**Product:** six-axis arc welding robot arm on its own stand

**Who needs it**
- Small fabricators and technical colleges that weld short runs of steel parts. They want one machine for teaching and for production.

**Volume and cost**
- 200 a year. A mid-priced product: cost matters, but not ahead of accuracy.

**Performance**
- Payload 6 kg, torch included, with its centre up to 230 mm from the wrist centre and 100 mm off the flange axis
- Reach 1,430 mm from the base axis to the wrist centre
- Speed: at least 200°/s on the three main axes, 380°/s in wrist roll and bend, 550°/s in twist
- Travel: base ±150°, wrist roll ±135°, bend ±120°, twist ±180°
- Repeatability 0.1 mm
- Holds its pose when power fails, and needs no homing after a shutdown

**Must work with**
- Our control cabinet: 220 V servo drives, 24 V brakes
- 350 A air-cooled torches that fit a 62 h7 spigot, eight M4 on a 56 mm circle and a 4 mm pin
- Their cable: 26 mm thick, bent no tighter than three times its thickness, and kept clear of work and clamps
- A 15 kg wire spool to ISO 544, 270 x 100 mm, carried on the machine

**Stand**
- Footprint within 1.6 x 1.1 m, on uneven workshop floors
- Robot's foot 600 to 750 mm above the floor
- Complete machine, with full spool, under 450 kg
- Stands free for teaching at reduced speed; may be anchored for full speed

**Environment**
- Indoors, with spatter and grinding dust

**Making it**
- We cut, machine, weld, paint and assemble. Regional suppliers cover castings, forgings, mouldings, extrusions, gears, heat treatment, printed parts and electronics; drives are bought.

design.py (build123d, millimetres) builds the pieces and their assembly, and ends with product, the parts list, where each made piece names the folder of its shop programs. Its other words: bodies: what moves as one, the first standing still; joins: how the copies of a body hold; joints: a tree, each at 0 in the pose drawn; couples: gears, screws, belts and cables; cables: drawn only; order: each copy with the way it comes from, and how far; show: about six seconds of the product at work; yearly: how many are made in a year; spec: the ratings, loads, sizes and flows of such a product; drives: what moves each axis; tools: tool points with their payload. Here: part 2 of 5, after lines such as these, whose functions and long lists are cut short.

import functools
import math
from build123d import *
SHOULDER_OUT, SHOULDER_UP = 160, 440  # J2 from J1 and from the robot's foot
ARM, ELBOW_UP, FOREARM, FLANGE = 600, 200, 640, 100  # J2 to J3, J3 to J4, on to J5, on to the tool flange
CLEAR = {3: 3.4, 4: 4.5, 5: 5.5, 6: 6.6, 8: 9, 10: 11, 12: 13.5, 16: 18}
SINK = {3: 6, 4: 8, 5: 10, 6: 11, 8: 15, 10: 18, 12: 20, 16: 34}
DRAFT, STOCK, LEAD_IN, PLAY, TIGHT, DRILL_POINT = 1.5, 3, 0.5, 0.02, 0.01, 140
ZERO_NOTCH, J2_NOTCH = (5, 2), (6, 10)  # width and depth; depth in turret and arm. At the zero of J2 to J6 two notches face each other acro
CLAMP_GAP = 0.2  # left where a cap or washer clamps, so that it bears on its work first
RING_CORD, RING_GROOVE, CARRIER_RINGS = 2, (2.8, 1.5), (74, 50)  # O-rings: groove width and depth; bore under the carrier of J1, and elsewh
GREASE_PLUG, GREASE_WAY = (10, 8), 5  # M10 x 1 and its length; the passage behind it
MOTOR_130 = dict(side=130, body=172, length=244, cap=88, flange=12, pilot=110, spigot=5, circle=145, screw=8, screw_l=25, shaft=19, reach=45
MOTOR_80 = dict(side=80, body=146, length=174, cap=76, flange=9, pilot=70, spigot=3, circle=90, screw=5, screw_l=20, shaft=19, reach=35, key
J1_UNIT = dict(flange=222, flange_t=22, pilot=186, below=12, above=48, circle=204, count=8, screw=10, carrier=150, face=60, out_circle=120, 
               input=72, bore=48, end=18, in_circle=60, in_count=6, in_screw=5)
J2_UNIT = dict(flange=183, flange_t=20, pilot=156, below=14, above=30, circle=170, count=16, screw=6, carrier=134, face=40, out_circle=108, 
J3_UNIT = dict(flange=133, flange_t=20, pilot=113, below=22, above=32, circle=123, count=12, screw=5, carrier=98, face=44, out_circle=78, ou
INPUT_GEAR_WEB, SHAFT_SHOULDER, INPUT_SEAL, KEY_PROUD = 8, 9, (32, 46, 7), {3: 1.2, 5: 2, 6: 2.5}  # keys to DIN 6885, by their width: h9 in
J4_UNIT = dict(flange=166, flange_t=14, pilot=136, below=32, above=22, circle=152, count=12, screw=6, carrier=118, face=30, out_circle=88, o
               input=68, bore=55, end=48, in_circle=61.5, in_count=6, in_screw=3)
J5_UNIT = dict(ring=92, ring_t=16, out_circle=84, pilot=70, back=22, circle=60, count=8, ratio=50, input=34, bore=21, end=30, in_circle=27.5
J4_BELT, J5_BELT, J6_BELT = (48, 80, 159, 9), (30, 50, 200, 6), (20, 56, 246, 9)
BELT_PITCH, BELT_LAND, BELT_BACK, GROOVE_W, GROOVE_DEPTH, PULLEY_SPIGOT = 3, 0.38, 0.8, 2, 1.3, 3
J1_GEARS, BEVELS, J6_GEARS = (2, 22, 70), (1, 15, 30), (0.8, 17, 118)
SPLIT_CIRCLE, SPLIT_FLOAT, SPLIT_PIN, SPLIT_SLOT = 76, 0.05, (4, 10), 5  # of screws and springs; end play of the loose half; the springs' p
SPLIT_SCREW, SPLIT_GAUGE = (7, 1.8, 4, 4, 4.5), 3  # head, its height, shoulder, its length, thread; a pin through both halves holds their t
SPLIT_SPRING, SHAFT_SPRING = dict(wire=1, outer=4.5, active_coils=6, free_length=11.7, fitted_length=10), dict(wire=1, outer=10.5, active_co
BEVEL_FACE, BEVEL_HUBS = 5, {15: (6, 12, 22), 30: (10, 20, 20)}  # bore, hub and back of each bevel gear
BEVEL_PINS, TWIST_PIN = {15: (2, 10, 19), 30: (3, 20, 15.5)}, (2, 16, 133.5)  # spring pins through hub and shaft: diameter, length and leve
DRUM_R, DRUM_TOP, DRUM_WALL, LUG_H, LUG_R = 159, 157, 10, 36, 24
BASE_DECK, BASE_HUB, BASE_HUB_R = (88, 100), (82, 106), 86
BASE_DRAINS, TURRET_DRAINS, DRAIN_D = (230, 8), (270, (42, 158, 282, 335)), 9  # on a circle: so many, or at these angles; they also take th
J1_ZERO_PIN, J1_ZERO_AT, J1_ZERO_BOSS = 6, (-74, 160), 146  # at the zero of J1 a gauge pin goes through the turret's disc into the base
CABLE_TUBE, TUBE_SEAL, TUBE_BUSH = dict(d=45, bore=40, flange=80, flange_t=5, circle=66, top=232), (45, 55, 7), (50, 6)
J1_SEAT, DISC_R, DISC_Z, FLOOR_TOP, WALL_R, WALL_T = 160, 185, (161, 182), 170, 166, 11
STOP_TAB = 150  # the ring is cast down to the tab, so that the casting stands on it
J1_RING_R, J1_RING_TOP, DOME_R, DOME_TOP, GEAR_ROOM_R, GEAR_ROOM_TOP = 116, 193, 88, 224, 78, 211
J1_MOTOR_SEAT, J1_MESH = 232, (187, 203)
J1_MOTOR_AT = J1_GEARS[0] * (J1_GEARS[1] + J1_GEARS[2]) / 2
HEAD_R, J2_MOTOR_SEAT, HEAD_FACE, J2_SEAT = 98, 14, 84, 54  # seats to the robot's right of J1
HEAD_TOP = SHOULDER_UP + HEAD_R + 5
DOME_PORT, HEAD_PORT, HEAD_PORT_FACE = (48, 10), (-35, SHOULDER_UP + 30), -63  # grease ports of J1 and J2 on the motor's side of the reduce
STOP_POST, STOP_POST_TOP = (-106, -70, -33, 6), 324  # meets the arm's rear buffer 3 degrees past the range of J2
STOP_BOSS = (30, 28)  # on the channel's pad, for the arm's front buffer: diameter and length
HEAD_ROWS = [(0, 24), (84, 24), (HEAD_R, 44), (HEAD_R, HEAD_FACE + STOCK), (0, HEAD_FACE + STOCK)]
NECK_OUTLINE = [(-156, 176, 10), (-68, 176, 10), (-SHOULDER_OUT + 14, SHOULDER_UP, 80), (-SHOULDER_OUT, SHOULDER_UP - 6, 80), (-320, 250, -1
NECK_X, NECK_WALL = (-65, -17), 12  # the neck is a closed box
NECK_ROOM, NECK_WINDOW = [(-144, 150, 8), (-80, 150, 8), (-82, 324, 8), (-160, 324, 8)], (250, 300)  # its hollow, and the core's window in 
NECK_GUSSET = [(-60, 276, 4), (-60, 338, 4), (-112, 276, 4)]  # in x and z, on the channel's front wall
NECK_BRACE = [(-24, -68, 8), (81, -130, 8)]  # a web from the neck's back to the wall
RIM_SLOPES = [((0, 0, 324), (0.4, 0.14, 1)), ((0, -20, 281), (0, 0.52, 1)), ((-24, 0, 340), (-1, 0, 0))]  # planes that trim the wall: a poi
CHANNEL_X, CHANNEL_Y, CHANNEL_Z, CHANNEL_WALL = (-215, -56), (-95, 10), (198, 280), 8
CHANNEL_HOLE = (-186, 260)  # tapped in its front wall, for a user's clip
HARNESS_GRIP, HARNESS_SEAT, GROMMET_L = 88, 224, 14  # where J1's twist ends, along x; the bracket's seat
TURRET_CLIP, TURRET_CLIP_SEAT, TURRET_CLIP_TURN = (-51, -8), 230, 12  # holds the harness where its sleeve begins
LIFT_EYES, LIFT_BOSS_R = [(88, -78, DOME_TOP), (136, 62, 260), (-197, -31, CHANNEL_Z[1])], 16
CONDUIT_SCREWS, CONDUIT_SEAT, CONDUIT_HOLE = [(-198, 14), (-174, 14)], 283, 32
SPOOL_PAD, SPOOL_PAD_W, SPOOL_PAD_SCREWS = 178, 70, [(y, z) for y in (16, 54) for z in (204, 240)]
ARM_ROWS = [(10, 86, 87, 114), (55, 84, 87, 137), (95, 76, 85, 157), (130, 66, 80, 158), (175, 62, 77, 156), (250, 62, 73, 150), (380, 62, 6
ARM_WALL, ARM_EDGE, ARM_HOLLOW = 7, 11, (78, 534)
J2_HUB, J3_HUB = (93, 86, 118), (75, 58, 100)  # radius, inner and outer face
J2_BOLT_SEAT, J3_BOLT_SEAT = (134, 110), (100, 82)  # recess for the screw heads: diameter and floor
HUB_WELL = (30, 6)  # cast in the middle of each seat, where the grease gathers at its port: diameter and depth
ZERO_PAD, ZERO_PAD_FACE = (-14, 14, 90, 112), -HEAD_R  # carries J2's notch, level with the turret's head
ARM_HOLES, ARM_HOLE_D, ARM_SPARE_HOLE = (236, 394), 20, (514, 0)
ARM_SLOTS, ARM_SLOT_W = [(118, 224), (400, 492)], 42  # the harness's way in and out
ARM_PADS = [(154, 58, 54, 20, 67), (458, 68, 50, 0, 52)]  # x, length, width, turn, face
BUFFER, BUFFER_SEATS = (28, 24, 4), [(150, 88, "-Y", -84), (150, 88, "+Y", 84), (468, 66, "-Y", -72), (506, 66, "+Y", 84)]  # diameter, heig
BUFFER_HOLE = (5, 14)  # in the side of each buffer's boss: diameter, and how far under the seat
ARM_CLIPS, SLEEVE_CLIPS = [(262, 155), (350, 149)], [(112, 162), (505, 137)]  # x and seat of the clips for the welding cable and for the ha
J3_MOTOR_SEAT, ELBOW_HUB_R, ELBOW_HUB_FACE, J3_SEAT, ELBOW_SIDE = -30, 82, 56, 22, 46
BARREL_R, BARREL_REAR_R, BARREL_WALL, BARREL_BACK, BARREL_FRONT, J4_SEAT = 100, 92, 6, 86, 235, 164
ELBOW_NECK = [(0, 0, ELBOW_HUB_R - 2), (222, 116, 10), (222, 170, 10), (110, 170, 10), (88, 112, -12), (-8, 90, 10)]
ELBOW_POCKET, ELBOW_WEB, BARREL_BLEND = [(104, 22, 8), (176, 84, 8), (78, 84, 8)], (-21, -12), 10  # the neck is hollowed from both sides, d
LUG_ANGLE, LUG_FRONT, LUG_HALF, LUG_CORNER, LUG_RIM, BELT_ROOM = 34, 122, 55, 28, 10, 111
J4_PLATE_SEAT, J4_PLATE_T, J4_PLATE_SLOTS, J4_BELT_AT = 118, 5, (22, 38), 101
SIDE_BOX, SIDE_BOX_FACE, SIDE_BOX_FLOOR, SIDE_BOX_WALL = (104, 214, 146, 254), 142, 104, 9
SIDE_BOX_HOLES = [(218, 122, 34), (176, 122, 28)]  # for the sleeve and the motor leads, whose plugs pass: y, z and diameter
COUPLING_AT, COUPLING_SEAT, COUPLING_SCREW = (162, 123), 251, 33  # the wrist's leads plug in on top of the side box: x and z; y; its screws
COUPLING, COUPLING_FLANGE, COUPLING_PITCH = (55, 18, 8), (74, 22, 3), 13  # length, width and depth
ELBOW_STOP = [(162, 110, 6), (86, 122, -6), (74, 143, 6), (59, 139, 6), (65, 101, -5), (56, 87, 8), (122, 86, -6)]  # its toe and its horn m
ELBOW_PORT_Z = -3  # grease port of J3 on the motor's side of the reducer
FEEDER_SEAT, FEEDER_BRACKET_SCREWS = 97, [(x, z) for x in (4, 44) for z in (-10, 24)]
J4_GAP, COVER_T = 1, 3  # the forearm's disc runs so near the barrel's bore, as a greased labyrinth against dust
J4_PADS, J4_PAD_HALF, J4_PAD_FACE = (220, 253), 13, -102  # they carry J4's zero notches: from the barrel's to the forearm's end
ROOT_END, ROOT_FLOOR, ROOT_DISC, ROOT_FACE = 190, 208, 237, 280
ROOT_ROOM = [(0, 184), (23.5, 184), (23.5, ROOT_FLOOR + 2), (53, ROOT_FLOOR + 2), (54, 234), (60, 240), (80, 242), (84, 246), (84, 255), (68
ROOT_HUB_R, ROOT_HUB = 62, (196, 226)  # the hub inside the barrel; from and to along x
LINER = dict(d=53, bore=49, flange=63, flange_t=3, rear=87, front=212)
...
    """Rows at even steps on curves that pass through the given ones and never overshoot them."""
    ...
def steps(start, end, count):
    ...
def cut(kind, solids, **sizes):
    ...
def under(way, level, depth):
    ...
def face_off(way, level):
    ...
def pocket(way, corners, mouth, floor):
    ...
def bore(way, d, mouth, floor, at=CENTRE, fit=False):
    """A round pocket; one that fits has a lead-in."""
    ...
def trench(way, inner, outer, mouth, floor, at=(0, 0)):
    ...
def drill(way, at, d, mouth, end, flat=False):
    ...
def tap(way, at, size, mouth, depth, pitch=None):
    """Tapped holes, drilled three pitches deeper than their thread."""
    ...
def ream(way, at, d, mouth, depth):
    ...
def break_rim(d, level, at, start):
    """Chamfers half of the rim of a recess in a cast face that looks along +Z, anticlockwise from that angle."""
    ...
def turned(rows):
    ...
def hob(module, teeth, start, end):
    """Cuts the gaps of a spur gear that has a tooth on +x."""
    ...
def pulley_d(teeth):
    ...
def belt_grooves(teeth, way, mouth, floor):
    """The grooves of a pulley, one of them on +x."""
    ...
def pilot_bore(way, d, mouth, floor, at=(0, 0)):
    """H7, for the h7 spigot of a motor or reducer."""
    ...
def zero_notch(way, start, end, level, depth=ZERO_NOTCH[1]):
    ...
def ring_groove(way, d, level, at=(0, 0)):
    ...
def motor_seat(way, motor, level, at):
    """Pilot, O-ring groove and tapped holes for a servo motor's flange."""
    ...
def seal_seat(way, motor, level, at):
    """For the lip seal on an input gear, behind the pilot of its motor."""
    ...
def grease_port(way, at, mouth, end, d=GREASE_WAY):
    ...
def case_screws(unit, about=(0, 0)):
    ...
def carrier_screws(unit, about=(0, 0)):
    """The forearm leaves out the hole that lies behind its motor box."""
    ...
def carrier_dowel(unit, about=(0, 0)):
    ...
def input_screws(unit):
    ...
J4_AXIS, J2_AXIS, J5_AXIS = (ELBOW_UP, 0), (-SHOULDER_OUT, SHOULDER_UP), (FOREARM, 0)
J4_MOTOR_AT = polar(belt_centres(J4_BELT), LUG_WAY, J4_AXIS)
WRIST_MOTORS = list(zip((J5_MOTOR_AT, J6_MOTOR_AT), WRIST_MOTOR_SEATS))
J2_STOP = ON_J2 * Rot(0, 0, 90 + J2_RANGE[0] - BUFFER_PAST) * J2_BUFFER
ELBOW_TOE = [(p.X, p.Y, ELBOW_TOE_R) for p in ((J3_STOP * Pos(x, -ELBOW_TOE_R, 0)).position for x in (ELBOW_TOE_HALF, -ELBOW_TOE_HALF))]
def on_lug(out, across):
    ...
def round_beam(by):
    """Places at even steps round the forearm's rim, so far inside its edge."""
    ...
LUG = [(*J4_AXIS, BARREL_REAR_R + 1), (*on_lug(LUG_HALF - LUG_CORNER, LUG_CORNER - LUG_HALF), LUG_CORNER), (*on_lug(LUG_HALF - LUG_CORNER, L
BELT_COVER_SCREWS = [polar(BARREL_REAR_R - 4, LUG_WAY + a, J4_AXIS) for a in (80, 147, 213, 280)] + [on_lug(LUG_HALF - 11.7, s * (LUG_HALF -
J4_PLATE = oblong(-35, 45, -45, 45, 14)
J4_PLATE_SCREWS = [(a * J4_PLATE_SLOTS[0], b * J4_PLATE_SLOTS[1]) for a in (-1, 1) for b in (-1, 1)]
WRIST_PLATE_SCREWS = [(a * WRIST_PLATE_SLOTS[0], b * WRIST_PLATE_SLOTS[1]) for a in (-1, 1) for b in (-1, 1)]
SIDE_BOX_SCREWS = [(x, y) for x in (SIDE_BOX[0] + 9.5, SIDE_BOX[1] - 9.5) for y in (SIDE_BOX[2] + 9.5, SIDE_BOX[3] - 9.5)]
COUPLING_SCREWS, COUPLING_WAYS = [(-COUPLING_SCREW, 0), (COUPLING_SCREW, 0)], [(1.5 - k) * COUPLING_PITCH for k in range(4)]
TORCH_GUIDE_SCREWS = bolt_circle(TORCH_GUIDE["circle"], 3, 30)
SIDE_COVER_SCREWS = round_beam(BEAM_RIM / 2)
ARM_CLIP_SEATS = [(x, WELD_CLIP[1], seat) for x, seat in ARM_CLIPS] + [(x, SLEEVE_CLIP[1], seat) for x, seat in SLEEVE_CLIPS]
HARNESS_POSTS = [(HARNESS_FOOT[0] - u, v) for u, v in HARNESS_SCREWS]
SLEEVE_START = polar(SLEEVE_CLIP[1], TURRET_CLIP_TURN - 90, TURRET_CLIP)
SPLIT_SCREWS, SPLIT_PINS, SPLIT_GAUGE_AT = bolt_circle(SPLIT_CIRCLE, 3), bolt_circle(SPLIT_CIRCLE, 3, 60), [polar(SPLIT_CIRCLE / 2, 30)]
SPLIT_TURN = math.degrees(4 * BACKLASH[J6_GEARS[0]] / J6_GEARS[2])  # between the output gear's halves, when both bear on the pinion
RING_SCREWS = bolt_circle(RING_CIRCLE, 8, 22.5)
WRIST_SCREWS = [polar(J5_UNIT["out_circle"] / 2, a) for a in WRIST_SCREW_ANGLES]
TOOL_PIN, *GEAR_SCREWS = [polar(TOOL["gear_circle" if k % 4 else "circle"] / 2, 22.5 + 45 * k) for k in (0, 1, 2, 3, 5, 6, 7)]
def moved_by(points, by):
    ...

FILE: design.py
@functools.cache
def turret_skin():
    pad, (x0, x1), (y0, y1), (z0, z1) = MOTOR_130["side"] / 2 + 5, CHANNEL_X, CHANNEL_Y, CHANNEL_Z
    middle, hollow = sum(NECK_X) / 2, (NECK_X[0] + NECK_WALL, NECK_X[1] - NECK_WALL)
    with BuildPart() as brace:
        add(prism(NECK_BRACE, "Z", FLOOR_TOP - 1, 330, 1.2))
        split(bisect_by=Plane((0, 0, 296), z_dir=(0.4, 0.14, 1)), keep=Keep.BOTTOM)
    with BuildPart() as wall:
        add(prism([(0, 0, WALL_R)], "Z", FLOOR_TOP - 1, 370, DRAFT))
        add(prism([(0, 0, WALL_R - WALL_T - 1)], "Z", 371, FLOOR_TOP - 2, 1.2), mode=Mode.SUBTRACT)
        for point, normal in RIM_SLOPES:
            split(bisect_by=Plane(point, z_dir=normal), keep=Keep.BOTTOM)
    with BuildPart() as panel:  # raised field on the wall
        add(prism([(0, 0, WALL_R + 4)], "Z", DISC_Z[1] - 4, 262, DRAFT, 3))
        add(prism([(0, 0, WALL_R - 6)], "Z", DISC_Z[1] - 5, 265), mode=Mode.SUBTRACT)
        add(prism(oblong(28, 200, -200, -12, 4), "Z", DISC_Z[1] - 5, 265, DRAFT), mode=Mode.INTERSECT)
        add(prism(oblong(29, 240, 120, 261, 12), "Y", -200, 0), mode=Mode.INTERSECT)
    with BuildPart() as channel:  # guards the harness, and carries the shoulder's front stop
        add(prism([(x1, z1 - 14, 14), (x0 + 14, z1 - 14, 14), (x0 + 46, z0 + 46, 46), (x1, z0 + 14, 14)], "Y", y0, y1))
        fillet(channel.faces().filter_by(Axis.Y).edges(), 7)
        add(prism([(-104, 250, 22), (-60, 250, 22)], "Y", y0 + 4, y0 - 11, 8, 3))
        add(J2_STOP * prism([(0, 0, STOP_BOSS[0] / 2)], "Y", 0, -STOP_BOSS[1], -DRAFT))
        add(prism(oblong(x0 + 2, x0 + 56, y1 - 9, y1 + 16, 8), "Z", CONDUIT_SEAT + 2, z1 - 22, DRAFT, 4))
        add(prism([(x1 + 40, z1 + 20, 8), (x0 + 19, z1 + 20, 8), (x0 + 47, z0 + 46, 36), (x1 + 40, z0 + 18, 8)], "Y", y0 + CHANNEL_WALL, y1 - CHANNEL_WALL - 2), mode=Mode.SUBTRACT)
        add(prism([(*LIFT_EYES[2][:2], LIFT_BOSS_R)], "Z", z1, z1 - 40, 8))
    with BuildPart() as head:
        add(revolved([(r, -x) for r, x in HEAD_ROWS], "X", J2_AXIS))
        fillet([e for e in head.edges().filter_by(GeomType.CIRCLE) if e.radius == HEAD_R and e.arc_center.X > -HEAD_FACE], 14)
        add(prism(oblong(J2_AXIS[0] - pad, J2_AXIS[0] + pad, SHOULDER_UP - pad, SHOULDER_UP + pad, 22), "X", -50, STOCK - J2_MOTOR_SEAT, 3, 3))
        add(prism(NECK_OUTLINE, "X", middle, NECK_X[0], 3, 8).fuse(prism(NECK_OUTLINE, "X", middle, NECK_X[1], 3, 8)))
        add([prism(NECK_ROOM, "X", *hollow), prism(oblong(*hollow, *NECK_WINDOW, 10), "Y", -90, -40)], mode=Mode.SUBTRACT)
        add(prism(NECK_GUSSET, "Y", y0 + 1, y0 + 1 + NECK_WALL))
        add(prism([(-208, 356, 7), (-163, 236, 7), (-174, 345, 7)], "X", middle - 10, middle - 18, 0, 5).fuse(prism([(-208, 356, 7), (-163, 236, 7), (-174, 345, 7)], "X", middle - 10, middle - 2, 0, 5)))  # rib under the head
        add(prism(oblong(-82, -50, J2_AXIS[0] - 34, J2_AXIS[0] + 30, 8), "Z", SHOULDER_UP + 70, HEAD_TOP + STOCK, 3, 2))  # pad for a spirit level
        add(prism([(*HEAD_PORT, 10)], "Y", J2_AXIS[0] + 60, HEAD_PORT_FACE, 0, 2))
    with BuildPart() as skin:
        add(prism([(0, 0, DISC_R)], "Z", *DISC_Z, 3, 5))
        add(prism([(0, 0, WALL_R - 1)], "Z", DISC_Z[1] - 3, z0 + 6, DRAFT, 4))  # low wall
        add(prism([(0, 0, WALL_R - WALL_T - 2)], "Z", z0 + 7, FLOOR_TOP, 3, 5), mode=Mode.SUBTRACT)
        add(prism([(0, 0, J1_RING_R)], "Z", DISC_Z[0] + 1, STOP_TAB, 3))
        add(prism([(0, 0, J1_RING_R)], "Z", FLOOR_TOP - 1, J1_RING_TOP, 3, 5))
        blend(skin, 4)
        add(prism([(0, 0, DOME_R)], "Z", J1_RING_TOP - 1, DOME_TOP, 3, 8))
        blend(skin, 4)
        add(prism([(0, J1_MOTOR_AT, 38)], "Z", FLOOR_TOP - 2, DOME_TOP - 4, DRAFT))  # round the pinion
        add(prism(oblong(-pad, pad, J1_MOTOR_AT - pad, J1_MOTOR_AT + pad, 22), "Z", J1_MOTOR_SEAT + STOCK, J1_MOTOR_SEAT - 22, DRAFT, 3))
        add(prism(oblong(-15, 15, -DISC_R + 2, -DRUM_R - 3, 5), "Z", DISC_Z[0] + 1, STOP_TAB, 3, 2))  # tab of the J1 stop
        add([wall.part, panel.part, channel.part, head.part, brace.part])
        add([prism([(x, y, LIFT_BOSS_R)], "Z", z, FLOOR_TOP - 1, -DRAFT) for x, y, z in LIFT_EYES[:2]])
        add([prism([(*p, 8)], "Z", FLOOR_TOP - 1, HARNESS_SEAT, 2) for p in HARNESS_POSTS])
        add(prism([(*TURRET_CLIP, 9), (*SLEEVE_START, 9)], "Z", DOME_TOP - 1, TURRET_CLIP_SEAT, 5))
        add(prism(oblong(*STOP_POST, 9), "Z", J1_RING_TOP - 2, STOP_POST_TOP, DRAFT, 2))
        add(prism(oblong(148, SPOOL_PAD + STOCK + 1, 0, SPOOL_PAD_W, 6), "Z", DISC_Z[0], 258, DRAFT, 3))
        add(prism(oblong(136, 160, 36, SPOOL_PAD_W - 2, 6), "Z", DISC_Z[0] + 4, 246, DRAFT, 3))
        add(prism([(*polar(WALL_R + 4, -38), 11)], "Z", DISC_Z[1] - 2, DISC_Z[1] + 5, 10, 2))  # zero mark of J1
    return skin.part


@functools.cache
def turret_rooms():
    with BuildPart() as gears:
        add(prism([(0, 0, J1_UNIT["pilot"] / 2 - STOCK)], "Z", STOP_TAB - 1, J1_SEAT + 10, DRAFT))
        add(prism([(0, 0, GEAR_ROOM_R + 1)], "Z", J1_SEAT, GEAR_ROOM_TOP, DRAFT, 3))
        add(rod(40, "Z", J1_SEAT, J1_MOTOR_SEAT + STOCK + 1))
        add(rod(46, "Z", J1_MESH[0] - 6, J1_MOTOR_SEAT + STOCK + 1, (0, J1_MOTOR_AT)))
    pilot, flange = J2_UNIT["pilot"] / 2 - STOCK, J2_UNIT["flange"] / 2 - 2
    rows = [(0, 10), (20, 10), (20, 32), (pilot - 10, 32), (pilot, 41), (pilot, J2_SEAT + STOCK), (flange, J2_SEAT + STOCK), (flange, HEAD_FACE + STOCK + 1), (0, HEAD_FACE + STOCK + 1)]
    return gears.part, revolved([(r, -x) for r, x in rows], "X", J2_AXIS)


def make_turret():
    j2y, j2z = J2_AXIS
    with BuildPart() as turret:
        add(turret_skin())
        add(turret_rooms(), mode=Mode.SUBTRACT)
        drill("-Z", [polar(TURRET_DRAINS[0] / 2, a) for a in TURRET_DRAINS[1]], DRAIN_D, DISC_Z[0], FLOOR_TOP + 1)
        bore("-Z", 2 * J1_RING_R + 4, STOP_TAB - 1, J1_SEAT)
        pilot_bore("-Z", J1_UNIT["pilot"], J1_SEAT, J1_SEAT + J1_UNIT["below"] + 1)
        tap("-Z", case_screws(J1_UNIT), 10, J1_SEAT, 21)
        ream("-Z", [J1_ZERO_AT], J1_ZERO_PIN, DISC_Z[0], DISC_Z[1] - DISC_Z[0] + 1)
        pocket("+Z", oblong(-74, 74, J1_MOTOR_AT - 74, J1_MOTOR_AT + 74, 12), J1_MOTOR_SEAT + 5, J1_MOTOR_SEAT)
        bore("+Z", 52, J1_MOTOR_SEAT, J1_MESH[0] - 10, [(0, J1_MOTOR_AT)])
        motor_seat("+Z", MOTOR_130, J1_MOTOR_SEAT, (0, J1_MOTOR_AT))
        bore("+Z", TUBE_SEAL[1] + 4, J1_MOTOR_SEAT + 4, DOME_TOP)
        bore("+Z", TUBE_SEAL[1], DOME_TOP, DOME_TOP - TUBE_SEAL[2], fit=True)
        bore("+Z", CABLE_TUBE["d"] + 2, DOME_TOP - TUBE_SEAL[2], GEAR_ROOM_TOP - 1)
        pocket("+Z", oblong(CHANNEL_X[0] - 6, CHANNEL_X[0] + 64, CHANNEL_Y[1] - 16, CHANNEL_Y[1] + 24, 11), CONDUIT_SEAT + 5, CONDUIT_SEAT)
        tap("+Z", CONDUIT_SCREWS, 6, CONDUIT_SEAT, 14)
        bore("-X", 2 * HEAD_R + 12, -HEAD_FACE - 5, -HEAD_FACE, [J2_AXIS])
        bore("-X", J2_UNIT["flange"] + 3, -HEAD_FACE, -J2_SEAT, [J2_AXIS])
        pilot_bore("-X", J2_UNIT["pilot"], -J2_SEAT, J2_UNIT["below"] + 1 - J2_SEAT, J2_AXIS)
        tap("-X", case_screws(J2_UNIT, J2_AXIS), 6, -J2_SEAT, 12)
        zero_notch("-X", (j2y - HEAD_R + 7, j2z), (j2y - HEAD_R - 3, j2z), -HEAD_FACE, J2_NOTCH[0])
        pocket("-X", oblong(j2y - 48, j2y + 44, HEAD_TOP, HEAD_TOP + 24, 11), -HEAD_FACE, -47)
        pocket("+X", oblong(j2y - 73, j2y + 73, j2z - 73, j2z + 73, 12), 5 - J2_MOTOR_SEAT, -J2_MOTOR_SEAT)
        motor_seat("+X", MOTOR_130, -J2_MOTOR_SEAT, J2_AXIS)
        seal_seat("+X", MOTOR_130, -J2_MOTOR_SEAT, J2_AXIS)
        pocket("+X", oblong(-12, SPOOL_PAD_W + 12, SPOOL_BRACKET_FOOT - 3, 272, 11), SPOOL_PAD + 8, SPOOL_PAD)
        tap("+X", SPOOL_PAD_SCREWS, 8, SPOOL_PAD, 15)
        tap("-Y", [CHANNEL_HOLE], 6, CHANNEL_Y[0], CHANNEL_WALL + 2)
        tap("+Z", HARNESS_POSTS, 5, HARNESS_SEAT, 9)
        tap("+Z", [TURRET_CLIP], 6, TURRET_CLIP_SEAT, 12)
        for x, y, z in LIFT_EYES:
            tap("+Z", [(x, y)], 12, z, 23)
        tap("+Z", [DOME_PORT], GREASE_PLUG[0], DOME_TOP, DOME_TOP - GEAR_ROOM_TOP + 2, pitch=1)
        grease_port("+Y", HEAD_PORT, HEAD_PORT_FACE, j2y + 44)
    return turret.part


def arm_section(x, half, inner, outer, wall=0):
    """The lower arm's box across x; its faces fall away from the parting in the middle."""
    r, z0, z1, y, crown = ARM_EDGE - wall, inner + wall, outer - wall, half - ARM_EDGE, 100
    fall = y * math.tan(math.radians(1.2))
    return outline([(y, z1 - r - fall, r), (0, z1 - crown, crown), (-y, z1 - r - fall, r), (-y, z0 + r + fall, r), (0, z0 + crown, crown), (y, z0 + r + fall, r)], "X", x)


def arm_face(x):
    """The arm's inner and outer face at x."""
    return [round(z, 1) for z in eased(ARM_ROWS, [x])[0][2:]]


@functools.cache
def lower_arm_skin():
    with BuildPart() as skin:
        add(Solid.make_loft([arm_section(*row) for row in eased(ARM_ROWS, steps(ARM_ROWS[0][0], ARM_ROWS[-1][0], 20))]))
        add([prism([(x, 0, r)], "Z", inner - STOCK, outer, 0, 5) for x, (r, inner, outer) in ((0, J2_HUB), (ARM, J3_HUB))]
            + [prism(centred(length, width, 9), "Z", face + 17, face, 10, 3).moved(Pos(x, 0) * Rot(0, 0, turn)) for x, length, width, turn, face in ARM_PADS]
            + [prism([(x, z, BUFFER[0] / 2 + 1)], "Y", seat / (8 if z < arm_face(x)[0] + 8 else 2), seat, 1.5) for x, z, _, seat in BUFFER_SEATS]
            + [prism(oblong(*ZERO_PAD, 4), "Y", -70, ZERO_PAD_FACE - STOCK, 3)]
            + [prism([(x, 0, 11), (x, WELD_CLIP[1], 9)], "Z", seat - 11, seat, 5) for x, seat in ARM_CLIPS]
            + [prism([(x, SLEEVE_CLIP[1], 11)], "Z", seat - 11, seat, 5) for x, seat in SLEEVE_CLIPS])
    return skin.part


@functools.cache
def lower_arm_room():
    with BuildPart() as room:
        add(Solid.make_loft([arm_section(*row, ARM_WALL) for row in eased(ARM_ROWS, steps(*ARM_HOLLOW, 15))]))
        add([prism([(start, 0, ARM_SLOT_W / 2), (end, 0, ARM_SLOT_W / 2)], "Z", 110, 162) for start, end in ARM_SLOTS])
    return room.part


def hub_wells():
    return [prism([(x, 0, HUB_WELL[0] / 2 + 1)], "Z", inner - STOCK - 1, seat + unit["face"] + HUB_WELL[1], 3) for x, (_, inner, _), seat, unit in ((0, J2_HUB, J2_SEAT, J2_UNIT), (ARM, J3_HUB, J3_SEAT, J3_UNIT))]


def make_lower_arm():
    with BuildPart() as arm:
        add(lower_arm_skin())
        add([lower_arm_room(), *hub_wells()], mode=Mode.SUBTRACT)
        for x, unit, hub, face, (recess, seat) in ((0, J2_UNIT, J2_HUB, J2_SEAT + J2_UNIT["face"], J2_BOLT_SEAT), (ARM, J3_UNIT, J3_HUB, J3_SEAT + J3_UNIT["face"], J3_BOLT_SEAT)):
            bore("-Z", 2 * hub[0] + 18, hub[1] - 8, hub[1], [(x, 0)])
            pilot_bore("-Z", unit["carrier"], hub[1], face, (x, 0))
            ring_groove("-Z", CARRIER_RINGS[1], face, (x, 0))
            ream("-Z", carrier_dowel(unit, (x, 0)), unit["dowel"], face, 9)
            bore("+Z", recess, 150, seat, [(x, 0)])
            break_rim(recess, hub[2], (x, 0), -90 if x else 90)
            drill("-Z", carrier_screws(unit, (x, 0)), CLEAR[unit["out_screw"]], face, seat + 1)
            tap("+Z", [(x, 0)], GREASE_PLUG[0], seat, seat - face - HUB_WELL[1] + 2, pitch=1)  # grease port on the output's side of the reducer
        pocket("-Z", oblong(ZERO_PAD[0] - 14, ZERO_PAD[1] + 14, ZERO_PAD_FACE - 24, ZERO_PAD_FACE, 11), ZERO_PAD[2] - 2, ZERO_PAD[3] + 2)
        zero_notch("-Z", (0, ZERO_PAD_FACE + 7), (0, ZERO_PAD_FACE - 3), J2_HUB[1], J2_NOTCH[1])
        zero_notch("-Z", (ARM, J3_HUB[0] - 7), (ARM, J3_HUB[0] + 4), J3_HUB[1])
        tap("-Z", [ARM_SPARE_HOLE], 6, arm_face(ARM_SPARE_HOLE[0])[0] - 1, ARM_WALL + 4)
        for x, y, seat in ARM_CLIP_SEATS:
            tap("+Z", [(x, y)], 6, seat, 16)
        for x, z, way, seat in BUFFER_SEATS:
            tap(way, [(x, z)], 8, seat, 14)
            drill("-Z", [(x, under(way, seat, BUFFER_HOLE[1]))], BUFFER_HOLE[0], z - BUFFER[0] / 2 - 2, z - BUFFER[0] / 2 + 5)
        for x in ARM_HOLES:
            drill("-Z", [(x, 0)], ARM_HOLE_D, arm_face(x)[0] - 2, arm_face(x)[0] + ARM_WALL + 2)
    return arm.part


@functools.cache
def elbow_skin():
    pad, front = MOTOR_80["side"] / 2 + 6, BARREL_FRONT + STOCK
    with BuildPart() as barrel:
        add(revolved([(0, LUG_FRONT - 12), (BARREL_REAR_R, LUG_FRONT - 12), (BARREL_REAR_R, LUG_FRONT + 4), (BARREL_R, J4_SEAT), (BARREL_R, front), (0, front)], "X", J4_AXIS))
        fillet([e for e in barrel.edges().filter_by(GeomType.CIRCLE) if LUG_FRONT < e.arc_center.X < front], 100)
    with BuildPart() as flare:  # blends the barrel into its rear plate
        add(rod(2 * (BARREL_REAR_R + BARREL_BLEND + 2), "X", LUG_FRONT - 5, LUG_FRONT + BARREL_BLEND, J4_AXIS))
        add(Solid.make_torus(BARREL_REAR_R + BARREL_BLEND + 1.5, BARREL_BLEND + 0.2, Plane((LUG_FRONT + BARREL_BLEND, *J4_AXIS), z_dir=(1, 0, 0))), mode=Mode.SUBTRACT)
        add(prism(inset(LUG, 4.5), "X", LUG_FRONT - 5, LUG_FRONT + BARREL_BLEND), mode=Mode.INTERSECT)
    with BuildPart() as skin:
        add(barrel.part)
        add(prism(LUG, "X", BARREL_BACK, LUG_FRONT, 0, 4))
        add(flare.part)
        add(prism(ELBOW_NECK, "Z", 0, ELBOW_SIDE, 2, 8).fuse(prism(ELBOW_NECK, "Z", 0, J3_MOTOR_SEAT + 2, 2, 8)))
        add(prism([(0, 0, ELBOW_HUB_R)], "Z", 0, ELBOW_HUB_FACE + STOCK, DRAFT).fuse(prism([(0, 0, ELBOW_HUB_R)], "Z", 0, -14, DRAFT, 5)))
        add(prism(oblong(-pad, pad, -pad, pad, 12), "Z", -20, J3_MOTOR_SEAT - STOCK, 5))
        add(prism(oblong(*SIDE_BOX, 14), "Z", 66, SIDE_BOX_FACE + STOCK, DRAFT))
        add(prism(oblong(128, 230, -44, 44, 10), "Y", ELBOW_UP + 70, ELBOW_UP + BARREL_R - 4, 3, 3))  # flat on top
        add(prism(oblong(150, 176, -26, 34, 8), "Y", ELBOW_UP + 86, ELBOW_UP + BARREL_R + 9, 3, 3))  # pad for a user's equipment
        add(prism([(146, ELBOW_UP - 16, 10)], "Z", -85, -BARREL_R, 8, 2))  # round boss
        add(prism(oblong(J4_PADS[0], front, ELBOW_UP - J4_PAD_HALF, ELBOW_UP + J4_PAD_HALF, 3), "Z", 6 - BARREL_R, J4_PAD_FACE, 3, 1))
        add(prism(ELBOW_POCKET, "Z", J3_MOTOR_SEAT + 1, ELBOW_WEB[0], 8, 4), mode=Mode.SUBTRACT)
        add(prism(ELBOW_STOP + ELBOW_TOE, "Z", ELBOW_SIDE - 2, 78, 0, 2).fuse(prism(oblong(96, 166, 94, 114, 6), "Z", 20, ELBOW_SIDE)))
        add(prism(inset(oblong(*SIDE_BOX, 26), SIDE_BOX_WALL), "Z", SIDE_BOX_FACE + STOCK + 1, SIDE_BOX_FLOOR, 2, 2), mode=Mode.SUBTRACT)
    return skin.part


@functools.cache
def elbow_rooms():
    wall, rear, pilot, mouth = BARREL_R - BARREL_WALL - 2, BARREL_REAR_R - LUG_RIM, J4_UNIT["pilot"] / 2 - STOCK, BARREL_FRONT + STOCK + 1
    rows = [(0, 100), (rear, 100), (rear, 134), (rear - 8, 142), (pilot, 142), (pilot, J4_SEAT + STOCK), (wall - 4, J4_SEAT + STOCK), (wall, J4_SEAT + 7), (wall, mouth), (0, mouth)]
    with BuildPart() as barrel:
        add(revolved(rows, "X", J4_AXIS))
        add(prism(inset(LUG, LUG_RIM), "X", BARREL_BACK - 1, BELT_ROOM, 0, 4))
        add(rod(60, "X", BELT_ROOM - 1, LUG_FRONT + 1, J4_MOTOR_AT))
    pilot, flange = J3_UNIT["pilot"] / 2 - STOCK, J3_UNIT["flange"] / 2 - 2
    rows = [(0, -34), (19, -34), (19, -12), (pilot - 10, -12), (pilot, -2), (pilot, J3_SEAT + STOCK), (flange, J3_SEAT + STOCK), (flange, ELBOW_HUB_FACE + STOCK + 1), (0, ELBOW_HUB_FACE + STOCK + 1)]
    return barrel.part, revolved(rows), prism(ELBOW_POCKET, "Z", ELBOW_SIDE + 1, ELBOW_WEB[1], 2, 4)

def make_elbow_housing():
    with BuildPart() as elbow:
        add(elbow_skin())
        add(elbow_rooms(), mode=Mode.SUBTRACT)
        bore("+Z", 2 * ELBOW_HUB_R + 6, ELBOW_HUB_FACE + 5, ELBOW_HUB_FACE)
        bore("+Z", J3_UNIT["flange"] + 5, ELBOW_HUB_FACE, J3_SEAT)
        pilot_bore("+Z", J3_UNIT["pilot"], J3_SEAT, J3_SEAT - J3_UNIT["below"] - 1)
        tap("+Z", case_screws(J3_UNIT), 5, J3_SEAT, 12)
        zero_notch("+Z", (-J3_UNIT["flange"] / 2, 0), (-ELBOW_HUB_R - 2, 0), ELBOW_HUB_FACE)
        face_off("+Z", SIDE_BOX_FACE)
        tap("+Z", SIDE_BOX_SCREWS, 4, SIDE_BOX_FACE, 9)
        pocket("-Z", oblong(-52, 52, -52, 52, 12), J3_MOTOR_SEAT - 5, J3_MOTOR_SEAT)
        motor_seat("-Z", MOTOR_80, J3_MOTOR_SEAT, (0, 0))
        seal_seat("-Z", MOTOR_80, J3_MOTOR_SEAT, (0, 0))
        face_off("+X", BARREL_FRONT)
        bore("+X", 2 * (BARREL_R - BARREL_WALL), BARREL_FRONT, J4_SEAT + 6, [J4_AXIS])
        zero_notch("+X", (ELBOW_UP, 2 - BARREL_R), (ELBOW_UP, J4_PAD_FACE - 2), BARREL_FRONT)
        bore("+X", J4_UNIT["flange"] + 3, J4_SEAT + 6, J4_SEAT, [J4_AXIS])
        pilot_bore("+X", J4_UNIT["pilot"], J4_SEAT, 141, J4_AXIS)
        tap("+X", case_screws(J4_UNIT, J4_AXIS), 6, J4_SEAT, 13)
        pocket("+X", [(*on_lug(u, v), r + 2) for u, v, r in J4_PLATE], LUG_FRONT + 2, J4_PLATE_SEAT)
        tap("+X", [on_lug(*p) for p in J4_PLATE_SCREWS], 4, J4_PLATE_SEAT, 9)
        pocket("+Y", oblong(-26, 62, -36, 43, 11), FEEDER_SEAT + 5, FEEDER_SEAT)
        tap("+Y", FEEDER_BRACKET_SCREWS, 8, FEEDER_SEAT, 15)
        pocket("+Y", moved_by(centred(COUPLING_FLANGE[0] + 4, COUPLING_FLANGE[1] + 4, 5.5), COUPLING_AT), SIDE_BOX[3], COUPLING_SEAT)
        pocket("+Y", moved_by(centred(COUPLING[0] + 0.4, COUPLING[1] + 0.4, 3.5), COUPLING_AT), COUPLING_SEAT, SIDE_BOX[3] - SIDE_BOX_WALL - 3)
        tap("+Y", moved_by(COUPLING_SCREWS, COUPLING_AT), 3, COUPLING_SEAT, 8)
        tap("-X", BELT_COVER_SCREWS, 4, BARREL_BACK, 9)
        for y, z, d in SIDE_BOX_HOLES:
            drill("-X", [(y, z)], d, SIDE_BOX[0] - 1, SIDE_BOX[0] + SIDE_BOX_WALL + 8)
        grease_port("-X", (0, ELBOW_PORT_Z), -ELBOW_HUB_R, -46)
    return elbow.part


def box_section(z, back, low, high, bottom, top, wall=0):
    r = 12 - wall
    return outline([(high - 12, top - 12, r), (back + 12, top - 12, r), (back + 12, bottom + 12, r), (low - 12, bottom + 12, r)], "Z", z)


@functools.cache
def forearm_skin():
    with BuildPart() as box:
        add(Solid.make_loft([box_section(*row) for row in eased(MOTOR_BOX, steps(MOTOR_BOX[0][0], MOTOR_BOX[-1][0], 24))]))
        fillet(box.faces().sort_by(Axis.Z)[0].edges(), 6)
    journal, (start, end), round_end = BARREL_R - BARREL_WALL - J4_GAP + 2, ROOT_HUB, [(*polar(1, a), BARREL_R - 2) for a in (45, 135, 225, 315)]
    hub = [(ROOT_HUB_R + 4, ROOT_END - STOCK), (ROOT_HUB_R + 4, start - 2), (ROOT_HUB_R, start), (ROOT_HUB_R, end, 3)]
    with BuildPart() as skin:
        add(revolved([(0, ROOT_END - STOCK), *hub, (journal, end), (journal, ROOT_DISC - 2), (BARREL_R, ROOT_DISC - 2), (BARREL_R, 250, 0.8), (0, 250)], "X"))
        add(Solid.make_loft([outline(round_end, "X", 249), outline(ROOT_PLATE, "X", 272), outline(ROOT_PLATE, "X", ROOT_FACE)], ruled=True))
        add(prism(inset(BEAM, -0.1), "Z", BEAM_FACE + STOCK, BEAM_IN, DRAFT, 7))
        add(prism(oblong(ROOT_DISC - 2, J4_PADS[1], -J4_PAD_HALF, J4_PAD_HALF, 3), "Z", 6 - BARREL_R, J4_PAD_FACE, 3, 1))
        add(box.part)
    return skin.part


@functools.cache
def forearm_rooms():
    with BuildPart() as room:
        add(prism(inset(BEAM, BEAM_RIM), "Z", BEAM_FACE + STOCK + 1, BEAM_FLOOR, DRAFT, 3))
        add(prism(oblong(BEAM_STEP, 720, -80, 120, 5), "Z", 60, BEAM_SHELF, 3, 3), mode=Mode.SUBTRACT)
        add(Solid.make_loft([box_section(*row, MOTOR_BOX_WALL) for row in eased(MOTOR_BOX, steps(MOTOR_BOX[0][0] + MOTOR_BOX_WALL, 50, 8))]))
        add(prism(oblong(310, 440, 58, 109, 6), "Z", 40, 96))
        for (x, y), level in WRIST_MOTORS:  # their decks
            add(prism(oblong(x - 40, x + 38, 52, 125, 5), "Z", level - 8, level + 2), mode=Mode.SUBTRACT)
            add(prism(oblong(x - 19, x + 19, y - 19, y + 19, 5), "Z", 90, level + 4))
        add(prism([(*LEAD_CLIP, 8)], "Z", BEAM_FLOOR - 1, LEAD_CLIP_SEAT, 5), mode=Mode.SUBTRACT)
        add(revolved(ROOT_ROOM, "X"))
        add([prism(oblong(-15, 15, 50, 91, 6), "X", 254, 274), prism(oblong(-14, 14, 76, 92, 6), "X", 262, 294)])  # way of the motor leads
    return room.part, prism([(*J5_AXIS, 42)], "Z", BEAM_IN - 1, J5_RECESS[0], 2, 3).fuse(prism([(*J5_AXIS, J5_INPUT_HOLE / 2 - 2)], "Z", J5_RECESS[0] - 1, J5_RECESS[1], 2, 3))


def make_forearm():
    half, ring, seat = WRIST_WINDOW / 2, J5_FACE + J5_UNIT["ring_t"] + 2, J4_SEAT + J4_UNIT["face"]
    with BuildPart() as forearm:
        add(forearm_skin())
        add(forearm_rooms(), mode=Mode.SUBTRACT)
        face_off("+Z", BEAM_FACE)
        for (x, y), level in WRIST_MOTORS:
            pocket("+Z", oblong(x - 35, x + 35, 50, y + 23, 4), BEAM_FACE, level)
            pocket("+Z", oblong(x - half, x + half, y - half, y + half, 4), level, level - 9)
            tap("+Z", moved_by(WRIST_PLATE_SCREWS, (x, y)), 3, level, 9)
        trench("+Z", J5_UNIT["circle"] - 8, J5_UNIT["circle"] + 8, BEAM_SHELF + 2, J5_SCREW_SEAT, J5_AXIS)
        tap("+Z", SIDE_COVER_SCREWS, 4, BEAM_FACE, 8)
        tap("+Z", [LEAD_CLIP], 4, LEAD_CLIP_SEAT, 8.5)
        bore("-Z", 2 * WRIST_RELIEF_R, BEAM_IN - 2, FOREARM_HUB_FACE, [J5_AXIS])
        bore("-Z", J5_UNIT["ring"] + 2, FOREARM_HUB_FACE, ring, [J5_AXIS])
        bore("-Z", J5_UNIT["pilot"], ring, J5_FACE + J5_UNIT["back"], [J5_AXIS], fit=True)
        zero_notch("-Z", (FOREARM, -J5_UNIT["ring"] / 2), (FOREARM, -WRIST_DISC_R - 3), FOREARM_HUB_FACE)
        drill("-Z", bolt_circle(J5_UNIT["circle"], J5_UNIT["count"], 0, J5_AXIS), CLEAR[3], J5_FACE + J5_UNIT["back"], J5_SCREW_SEAT + 1)
        face_off("-X", ROOT_END)
        trench("-X", 2 * (BARREL_R - BARREL_WALL - J4_GAP), 2 * BARREL_R + 30, ROOT_HUB[1] - 1, ROOT_DISC)
        pilot_bore("-X", J4_UNIT["carrier"], ROOT_END, seat)
        bore("-X", LINER["flange"] + 1, seat, seat + LINER["flange_t"])
        bore("-X", LINER["d"], seat + LINER["flange_t"], ROOT_FLOOR + 3, fit=True)
        drill("-X", carrier_screws(J4_UNIT), CLEAR[5], seat, ROOT_FLOOR + 3)
        ream("-X", carrier_dowel(J4_UNIT), J4_UNIT["dowel"], seat, 7)
        zero_notch("-X", (0, 2 - BARREL_R), (0, J4_PAD_FACE - 2), ROOT_DISC)
        drill("+X", carrier_screws(J4_UNIT), SINK[5], ROOT_FLOOR + 4, ROOT_FLOOR, flat=True)
        tap("+X", CABLE_COVER_SCREWS, 6, ROOT_FACE, 14)
        drill("-Z", [BOX_HOLE[:2]], BOX_HOLE[2], MOTOR_BOX[0][0], MOTOR_BOX[0][0] + MOTOR_BOX_WALL + 2)
        drill("-Z", [J5_AXIS], J5_INPUT_HOLE, J5_FACE + J5_UNIT["back"], BEAM_SHELF + 1)
    return forearm.part


def beam_section(z, by, nose):
    corners = inset(BEAM, by)
    return outline([(*c[:2], nose) if c[:2] == J5_AXIS else c for c in corners], "Z", z)


@functools.cache
def side_cover_skin():
    return Solid.make_loft([beam_section(*row) for row in eased(SIDE_COVER_ROWS, steps(SIDE_COVER_ROWS[0][0], SIDE_COVER_ROWS[-1][0], 12))])


def side_cover_room():
    return Solid.make_loft([beam_section(*row) for row in eased(SIDE_COVER_ROOM, steps(SIDE_COVER_ROOM[0][0], SIDE_COVER_ROOM[-1][0], 12))])


def make_side_cover():
    with BuildPart() as cover:
        add(side_cover_skin())
        add(side_cover_room(), mode=Mode.SUBTRACT)
        face_off("-Z", BEAM_FACE)
        for screw, outside in zip(SIDE_COVER_SCREWS, round_beam(BEAM_RIM / 2 - 10)):
            pocket("+Z", [(*screw, 4.5), (*outside, 4.5)], SIDE_COVER_ROWS[-2][0], SIDE_COVER_SEAT)
        drill("+Z", SIDE_COVER_SCREWS, CLEAR[4], SIDE_COVER_SEAT, BEAM_FACE - 1)
    return cover.part


@functools.cache
def cable_cover_skin():
    with BuildPart() as skin:
        add(prism(CABLE_COVER, "Z", -STOCK, CABLE_COVER_T, DRAFT, 3))
        add([prism([(*p, 12)], "Z", CABLE_COVER_T - 1, CABLE_COVER_T + 2, 8, 1) for p in CABLE_COVER_SCREWS[:2]])
        add(revolved([(0, 2), (FUNNEL[-1][0] + 1, 2), *FUNNEL[:-3:-1], (0, FUNNEL[-2][1])]))
        add(revolved([(0, FUNNEL[0][1]), *FUNNEL[:-2], (FUNNEL[-3][0] + 1, FUNNEL[-3][1] + 1), (0, FUNNEL[-3][1] + 1)]), mode=Mode.SUBTRACT)
    return skin.part


def make_cable_cover():
    with BuildPart() as cover:
        add(cable_cover_skin())
        face_off("-Z", 0)
        bore("-Z", CABLE_COVER_HOLE, 0, FUNNEL[0][1] + 1)
        drill("+Z", CABLE_COVER_SCREWS, SINK[8], CABLE_COVER_T + 3, CABLE_COVER_SEAT, flat=True)
        drill("+Z", CABLE_COVER_SCREWS, CLEAR[6], CABLE_COVER_SEAT, -1)
    return cover.part


@functools.cache
def wrist_skin():
    with BuildPart() as skin:
        add(prism([(0, 0, WRIST_DISC_R)], "Z", WRIST_DISC[1] + 2, WRIST_DISC[0], DRAFT, 3))
        add(prism(BEVEL_BOX, "Z", WRIST_DISC[0] + 2, BEVEL_BOX_FACE - 2, DRAFT))
        blend(skin, 3)
        add(prism(GEAR_CASE, "X", RING_FACE + STOCK, RING_TOP, 1, 3))
    return skin.part


@functools.cache
def wrist_rooms():
    (x0, x1, half, top), (d, floor) = BEVEL_ROOM, GEAR_ROOM
    gears = revolved([(0, RING_TOP - 1), (22, RING_TOP - 1), (23, floor + 2), (d / 2 - 4, floor + 2), (d / 2 - 3, RING_FACE + STOCK + 1), (0, RING_FACE + STOCK + 1)], "X")
    return gears, prism(oblong(x0, x1, -half, half, 5), "Z", BEVEL_BOX_FACE - 3, top, 0, 2)


def make_wrist_body():
    (_, x1, _, top), (d, floor), keepers = BEVEL_ROOM, GEAR_ROOM, PINION_BEARINGS[1] + PINION_BEARING[2]
    with BuildPart() as wrist:
        add(wrist_skin())
        add(wrist_rooms(), mode=Mode.SUBTRACT)
        face_off("+X", RING_FACE)
        bore("+X", d, RING_FACE, floor, fit=True)
        bore("+X", J6_TOP_SEAL[1], floor, floor - J6_TOP_SEAL[2], fit=True)
        bore("+X", J6_TOP_SEAL[0] + 2, floor - J6_TOP_SEAL[2], RING_TOP - 1)
        pocket("+X", oblong(-17, 17, PINION_AT - 13, PINION_AT + 13, 4.5), RING_FACE, keepers)
        bore("+X", PINION_BEARING[1] - TIGHT, keepers, PINION_BEARINGS[0], [(0, PINION_AT)], fit=True)
        bore("+X", PINION_BEARING[1] - 4, PINION_BEARINGS[0], x1 - 3, [(0, PINION_AT)])
        tap("+X", RING_SCREWS + LOBE_SCREWS, 3, RING_FACE, 10)
        tap("+X", KEEPER_SCREWS, 3, keepers, 7)
        face_off("+Z", WRIST_DISC[1])
        bore("+Z", J5_UNIT["ring"], WRIST_DISC[1], J5_FACE, fit=True)
        bore("+Z", QUILL["flange"], J5_FACE, J5_FACE - QUILL["flange_t"], fit=True)
        bore("+Z", QUILL["d"] + 1, J5_FACE - QUILL["flange_t"], top - 1)
        zero_notch("+Z", (0, 2 - J5_UNIT["ring"] / 2), (0, -WRIST_DISC_R - 3), WRIST_DISC[1])
        pocket("-Z", oblong(-45, RING_TOP - 1, -38, 38, 11), BEVEL_BOX_FACE - 3, BEVEL_BOX_FACE)
        tap("-Z", BEVEL_COVER_SCREWS, 3, BEVEL_BOX_FACE, 8)
        drill("-Z", WRIST_SCREWS, SINK[3], WRIST_DISC[0] - 3, WRIST_SCREW_SEAT, flat=True)
        drill("-Z", WRIST_SCREWS, CLEAR[3], WRIST_SCREW_SEAT, J5_FACE + 1)
        for way, (x, z, seat) in zip(("+Y", "+Y", "-Y"), (*WRIST_PLUGS, BEVEL_VENT)):
            drill(way, [(x, z)], SINK[PLUG[0]], under(way, seat, -4), seat, flat=True)
            tap(way, [(x, z)], PLUG[0], seat, PLUG[1] + 3.5)
        tap("-X", [GEAR_VENT], GREASE_PLUG[0], RING_TOP, floor - RING_TOP + 2, pitch=1)
    return wrist.part


# ================================================================ turned pieces, each about its own z
def make_cable_tube():
    """Stands in the base, and leads the harness through J1; the turret's seal runs on its hardened and ground end."""
    tube, seat = CABLE_TUBE, BASE_HUB[0]
    bore_r, r, foot = tube["bore"] / 2, tube["d"] / 2 - PLAY, seat - tube["flange_t"]
    with BuildPart() as piece:
        turned([(bore_r, foot, 2), (tube["flange"] / 2, foot, LEAD_IN), (tube["flange"] / 2, seat), (r, seat), (r, tube["top"], 1), (bore_r, tube["top"], 1)])
        drill("-Z", bolt_circle(tube["circle"], 4), CLEAR[5], foot, seat + 1)
    return piece.part


def make_centre_gear():
    (module, _, teeth), unit, (low, high) = J1_GEARS, J1_UNIT, J1_MESH
    seat, tip, pilot, recess = J1_SEAT + unit["end"], module * (teeth + 2) / 2, unit["input"] / 2, unit["in_circle"] / 2 + 8
    with BuildPart() as gear:
        turned([(unit["bore"] / 2, seat), (pilot, seat), (pilot, seat - 4, LEAD_IN), (pilot + 9, seat - 4, LEAD_IN), (pilot + 9, low), (tip, low), (tip, high), (recess, high, 1), (recess, low + 3), (unit["bore"] / 2, low + 3, LEAD_IN)])
        drill("+Z", input_screws(unit), CLEAR[5], low + 3, seat - 1)
        hob(module, teeth, low, high)
    return gear.part


def key_top(motor):
    return motor["shaft"] / 2 + KEY_PROUD[motor["key"]]


def keyway(motor, start, end):
    reach = key_top(motor) + 0.3
    cut("keyway", Solid.make_box(reach, motor["key"], end - start, Plane((0, -motor["key"] / 2, start))), w=motor["key"], to=reach, start=start, end=end)


def make_turret_pinion():
    """z = 0 lies on the shoulder of the motor's shaft."""
    (module, teeth, _), r, length = J1_GEARS, MOTOR_130["shaft"] / 2, MOTOR_130["reach"] - SHAFT_SHOULDER + CLAMP_GAP
    tip, start = module * (teeth + 2) / 2, length - (J1_MESH[1] - J1_MESH[0]) - 2
    with BuildPart() as pinion:
        turned([(r, 0, LEAD_IN), (r + 6.5, 0, LEAD_IN), (r + 6.5, start), (tip, start), (tip, length), (r, length, LEAD_IN)])
        hob(module, teeth, start, length)
        keyway(MOTOR_130, 0, length)
    return pinion.part


def input_pulley(belt, unit, middle):
    """A pulley on a wave generator, whose end lies at z = 0."""
    r, pilot, half = pulley_d(belt[1]) / 2, unit["input"] / 2, belt[3] / 2 + 0.5
    with BuildPart() as pulley:
        turned([(unit["bore"] / 2, 0), (pilot, 0), (pilot, -PULLEY_SPIGOT, LEAD_IN), (pilot + 3.5, -PULLEY_SPIGOT, LEAD_IN), (pilot + 3.5, middle - half), (r, middle - half), (r, middle + half), (unit["bore"] / 2, middle + half, 0.3)])
        drill("+Z", input_screws(unit), CLEAR[unit["in_screw"]], middle + half, -1)
        belt_grooves(belt[1], "+Z", middle + half, middle - half)
    return pulley.part


def make_roll_pulley():
    return input_pulley(J4_BELT, J4_UNIT, J4_SEAT - J4_UNIT["end"] - J4_BELT_AT)


def make_bend_pulley():
    return input_pulley(J5_BELT, J5_UNIT, J5_BELT_AT - J5_FACE - J5_UNIT["end"])


def pin_hole(d, r, level):
    """Across a shaft or hub of that radius, for a spring pin."""
    drill("+X", [(0, level)], d, r, -r - 0.5)


def make_twist_pulley():
    """The shaft's spring sits in its recess."""
    (bore_d, _, width), r, half, hub = QUILL_BEARING, pulley_d(J6_BELT[1]) / 2, J6_BELT[3] / 2 + 0.5, J6_PULLEY_HUB / 2
    foot, top, recess, floor = J6_BELT_AT - half, J6_BELT_AT + half, SHAFT_SPRING["outer"] / 2 + 0.25, QUILL_BEARINGS[1] + width + SHAFT_SPRING["fitted_length"]
    with BuildPart() as pulley:
        turned([(bore_d / 2, floor), (recess, floor), (recess, foot, 0.3), (r, foot), (r, top), (hub, top), (hub, J6_PULLEY_END, 0.3), (bore_d / 2, J6_PULLEY_END)])
        belt_grooves(J6_BELT[1], "-Z", foot, top + 0.4)
        pin_hole(TWIST_PIN[0], hub, TWIST_PIN[2])
    return pulley.part


def make_liner():
    """Keeps the wrist's leads off the spinning input of J4; its collar is shut in between the reducer and the forearm."""
    r, inner, seat, collar = LINER["d"] / 2 + 0.03, LINER["bore"] / 2, J4_SEAT + J4_UNIT["face"], LINER["flange"] / 2
    with BuildPart() as liner:
        turned([(inner, LINER["rear"], 0.8), (r, LINER["rear"], LEAD_IN), (r, seat), (collar, seat), (collar, seat + LINER["flange_t"]), (r, seat + LINER["flange_t"]), (r, LINER["front"], LEAD_IN), (inner, LINER["front"], 0.8)])
    return liner.part


def make_torch_guide():
    """Stands still inside the liner, and keeps the torch cable off the wrist's leads, which lie in its notch."""
    guide, seat = TORCH_GUIDE, BARREL_BACK - COVER_T
    r, inner, rim, spigot, back = guide["d"] / 2, guide["bore"] / 2, guide["flange"] / 2, guide["spigot"] / 2 - 0.3, seat - guide["flange_t"]
    cheek = BARREL_BACK - back
    half = (guide["notch"] + cheek) / 2
    with BuildPart() as notch:
        add(Solid.make_box(2 * half, rim + 1, cheek, Plane((-half, 0, back))))
        add(rods(cheek, [(x, back + cheek / 2) for x in (-half, half)], 0, rim + 1, "Y"), mode=Mode.SUBTRACT)
    with BuildPart() as piece:
        add(revolved([(inner, back), (rim, back, LEAD_IN), (rim, seat), (spigot, seat), (spigot, BARREL_BACK, LEAD_IN), (inner, BARREL_BACK)]))
        add([notch.part, *rods(CLEAR[3], TORCH_GUIDE_SCREWS, back, seat)], mode=Mode.SUBTRACT)
        add(revolved([(inner, back), (r, back), (r, guide["front"], LEAD_IN), (inner, guide["front"], 1)]))
    return piece.part


def make_quill():
    """Carries the twist's cross shaft through the bend's reducer."""
    (_, outer, width), (low, high), r, flange = QUILL_BEARING, QUILL_BEARINGS, QUILL["d"] / 2, QUILL["flange"] / 2 - PLAY
    foot, top, seat, inner = J5_FACE - QUILL["flange_t"], high + width, (outer - TIGHT) / 2, QUILL["bore"] / 2
    with BuildPart() as quill:
        turned([(seat + 1, foot), (flange, foot, LEAD_IN), (flange, J5_FACE), (r, J5_FACE), (r, top, LEAD_IN), (seat, top, 0.3), (seat, high), (inner, high), (inner, low + width), (seat, low + width), (seat, low, 0.3), (seat + 1, low)])
    return quill.part


def make_cross_shaft():
    r, (seat, _, back), (pin, _, level) = QUILL_BEARING[0] / 2, BEVEL_HUBS[BEVELS[1]], BEVEL_PINS[BEVELS[1]]
    start, shoulder = PINION_AT + BEVELS[0] * BEVELS[2] / 2 - BEVEL_FACE + 1, PINION_AT + back
    with BuildPart() as shaft:
        turned([(0, start), (seat / 2, start, 0.3), (seat / 2, shoulder), (r, shoulder), (r, J6_PULLEY_END, 0.3), (0, J6_PULLEY_END)])
        pin_hole(pin, seat / 2, PINION_AT + level)
        pin_hole(TWIST_PIN[0], r, TWIST_PIN[2])
    return shaft.part


def make_pinion_shaft():
    (module, teeth, _), (low, high), r = J6_GEARS, J6_MESH, PINION_BEARING[0] / 2
    tip, shoulder, back = module * (teeth + 2) / 2, PINION_BEARINGS[1] + PINION_BEARING[2], BEVEL_HUBS[BEVELS[2]][2]
    with BuildPart() as shaft:
        turned([(0, back - 12), (r, back - 12, LEAD_IN), (r, shoulder), (r + 0.7, shoulder), (r + 0.7, low), (tip, low), (tip, high), (0, high)])
        pin_hole(BEVEL_PINS[BEVELS[2]][0], r, BEVEL_PINS[BEVELS[2]][2])
        hob(module, teeth, low, high)
    return shaft.part


def make_output_gear():
    (module, _, teeth), (low, high), inner, neck, seat = J6_GEARS, (J6_SPLIT, J6_MESH[1]), TOOL["bore"] / 2, J6_TOP_SEAL[0] / 2, J6_BEARING[0] / 2 - PLAY / 2
    tip, end = module * (teeth + 2) / 2, J6_BEARING_AT + J6_BEARING[2] - TOOL_PILOT - CLAMP_GAP
    with BuildPart() as gear:
        turned([(inner, GEAR_NECK_END, 1), (neck, GEAR_NECK_END, 1), (neck, low), (tip, low), (tip, high), (seat + 4, high), (seat + 4, J6_BEARING_AT), (seat, J6_BEARING_AT), (seat, end, LEAD_IN), (inner, end)])
        tap("+Z", GEAR_SCREWS, 3, end, 9)
        tap("+Z", SPLIT_SCREWS, 3, high, high - low + 1)
        drill("+Z", SPLIT_PINS, SPLIT_PIN[0], high, low - 1)
        drill("+Z", SPLIT_GAUGE_AT, SPLIT_GAUGE, high, low - 1)
        hob(module, teeth, low, high)
    return gear.part


def make_split_gear():
    """The output gear's loose half. It turns on that gear's neck under three shoulder screws."""
    (module, _, teeth), low, inner, r = J6_GEARS, J6_MESH[0], J6_TOP_SEAL[0] / 2 + PLAY, SPLIT_SLOT / 2
    tip, floor = module * (teeth + 2) / 2, J6_SPLIT - SPLIT_SCREW[3] + SPLIT_FLOAT
    length = SPLIT_PIN[0] / 2 + SPLIT_SPRING["fitted_length"] - math.sqrt(r**2 - (SPLIT_SPRING["outer"] / 2) ** 2) - math.radians(SPLIT_TURN) * SPLIT_CIRCLE / 2
    with BuildPart() as gear:
        turned([(inner, low, LEAD_IN), (tip, low), (tip, J6_SPLIT), (inner, J6_SPLIT, LEAD_IN)])
        drill("-Z", SPLIT_SCREWS, SINK[4], low, floor, flat=True)
        drill("-Z", SPLIT_SCREWS, SPLIT_SCREW[2] + 0.6, floor, J6_SPLIT + 1)
        drill("-Z", SPLIT_GAUGE_AT, SPLIT_GAUGE, low, J6_SPLIT + 1)
        for pin in SPLIT_PINS:
            pocket("+Z", [(*pin, r), (*polar(length, angle_of(pin) + 90, pin), r)], J6_SPLIT, J6_SPLIT - SPLIT_SLOT)
        hob(module, teeth, low, J6_SPLIT)
    return gear.part


def coil(spring):
    with BuildPart() as tube:
        Cylinder(spring["outer"] / 2, spring["fitted_length"], align=UP)
        Cylinder(spring["outer"] / 2 - spring["wire"], spring["fitted_length"], align=UP, mode=Mode.SUBTRACT)
    return tube.part


def make_split_spring():
    return coil(SPLIT_SPRING)


def make_shaft_spring():
    """Draws the bevel pinion against its shim with 24 N, and takes up 0.5 mm either way of shim, pin holes and bearings."""
    return coil(SHAFT_SPRING)


def make_bearing_ring():
    seat, spigot, face = J6_BEARING[1] / 2, GEAR_ROOM[0] / 2 - PLAY, RING_FACE + CASE_PLATE_T
    with BuildPart() as ring:
        turned([(seat - 5, RING_FACE - 3, LEAD_IN), (spigot, RING_FACE - 3, LEAD_IN), (spigot, face), (RING_R, face, LEAD_IN), (RING_R, BEARING_RING_END, LEAD_IN), (seat, BEARING_RING_END, LEAD_IN), (seat, J6_BEARING_AT), (seat - 5, J6_BEARING_AT)])
        drill("+Z", RING_SCREWS, CLEAR[3], BEARING_RING_END, face - 1)
    return ring.part


def make_seal_cap():
    seat, clamp, seal = J6_BEARING[1] / 2, J6_BEARING_AT + J6_BEARING[2], CAP_END - J6_SEAL[2] - 1
    with BuildPart() as cap:
        turned([(seat, BEARING_RING_END + CLAMP_GAP, LEAD_IN), (RING_R, BEARING_RING_END + CLAMP_GAP, LEAD_IN), (RING_R, CAP_END, 1), (J6_SEAL[1] / 2, CAP_END, LEAD_IN), (J6_SEAL[1] / 2, seal), (seat - 6, seal), (seat - 6, clamp), (seat, clamp)])
        drill("+Z", RING_SCREWS, SINK[3], CAP_END, CAP_SCREW_SEAT, flat=True)
        drill("+Z", RING_SCREWS, CLEAR[3], CAP_SCREW_SEAT, BEARING_RING_END - 1)
        zero_notch("+Z", (J6_SEAL[1] / 2 + 5, 0), (RING_R + 2, 0), CAP_END)
    return cap.part
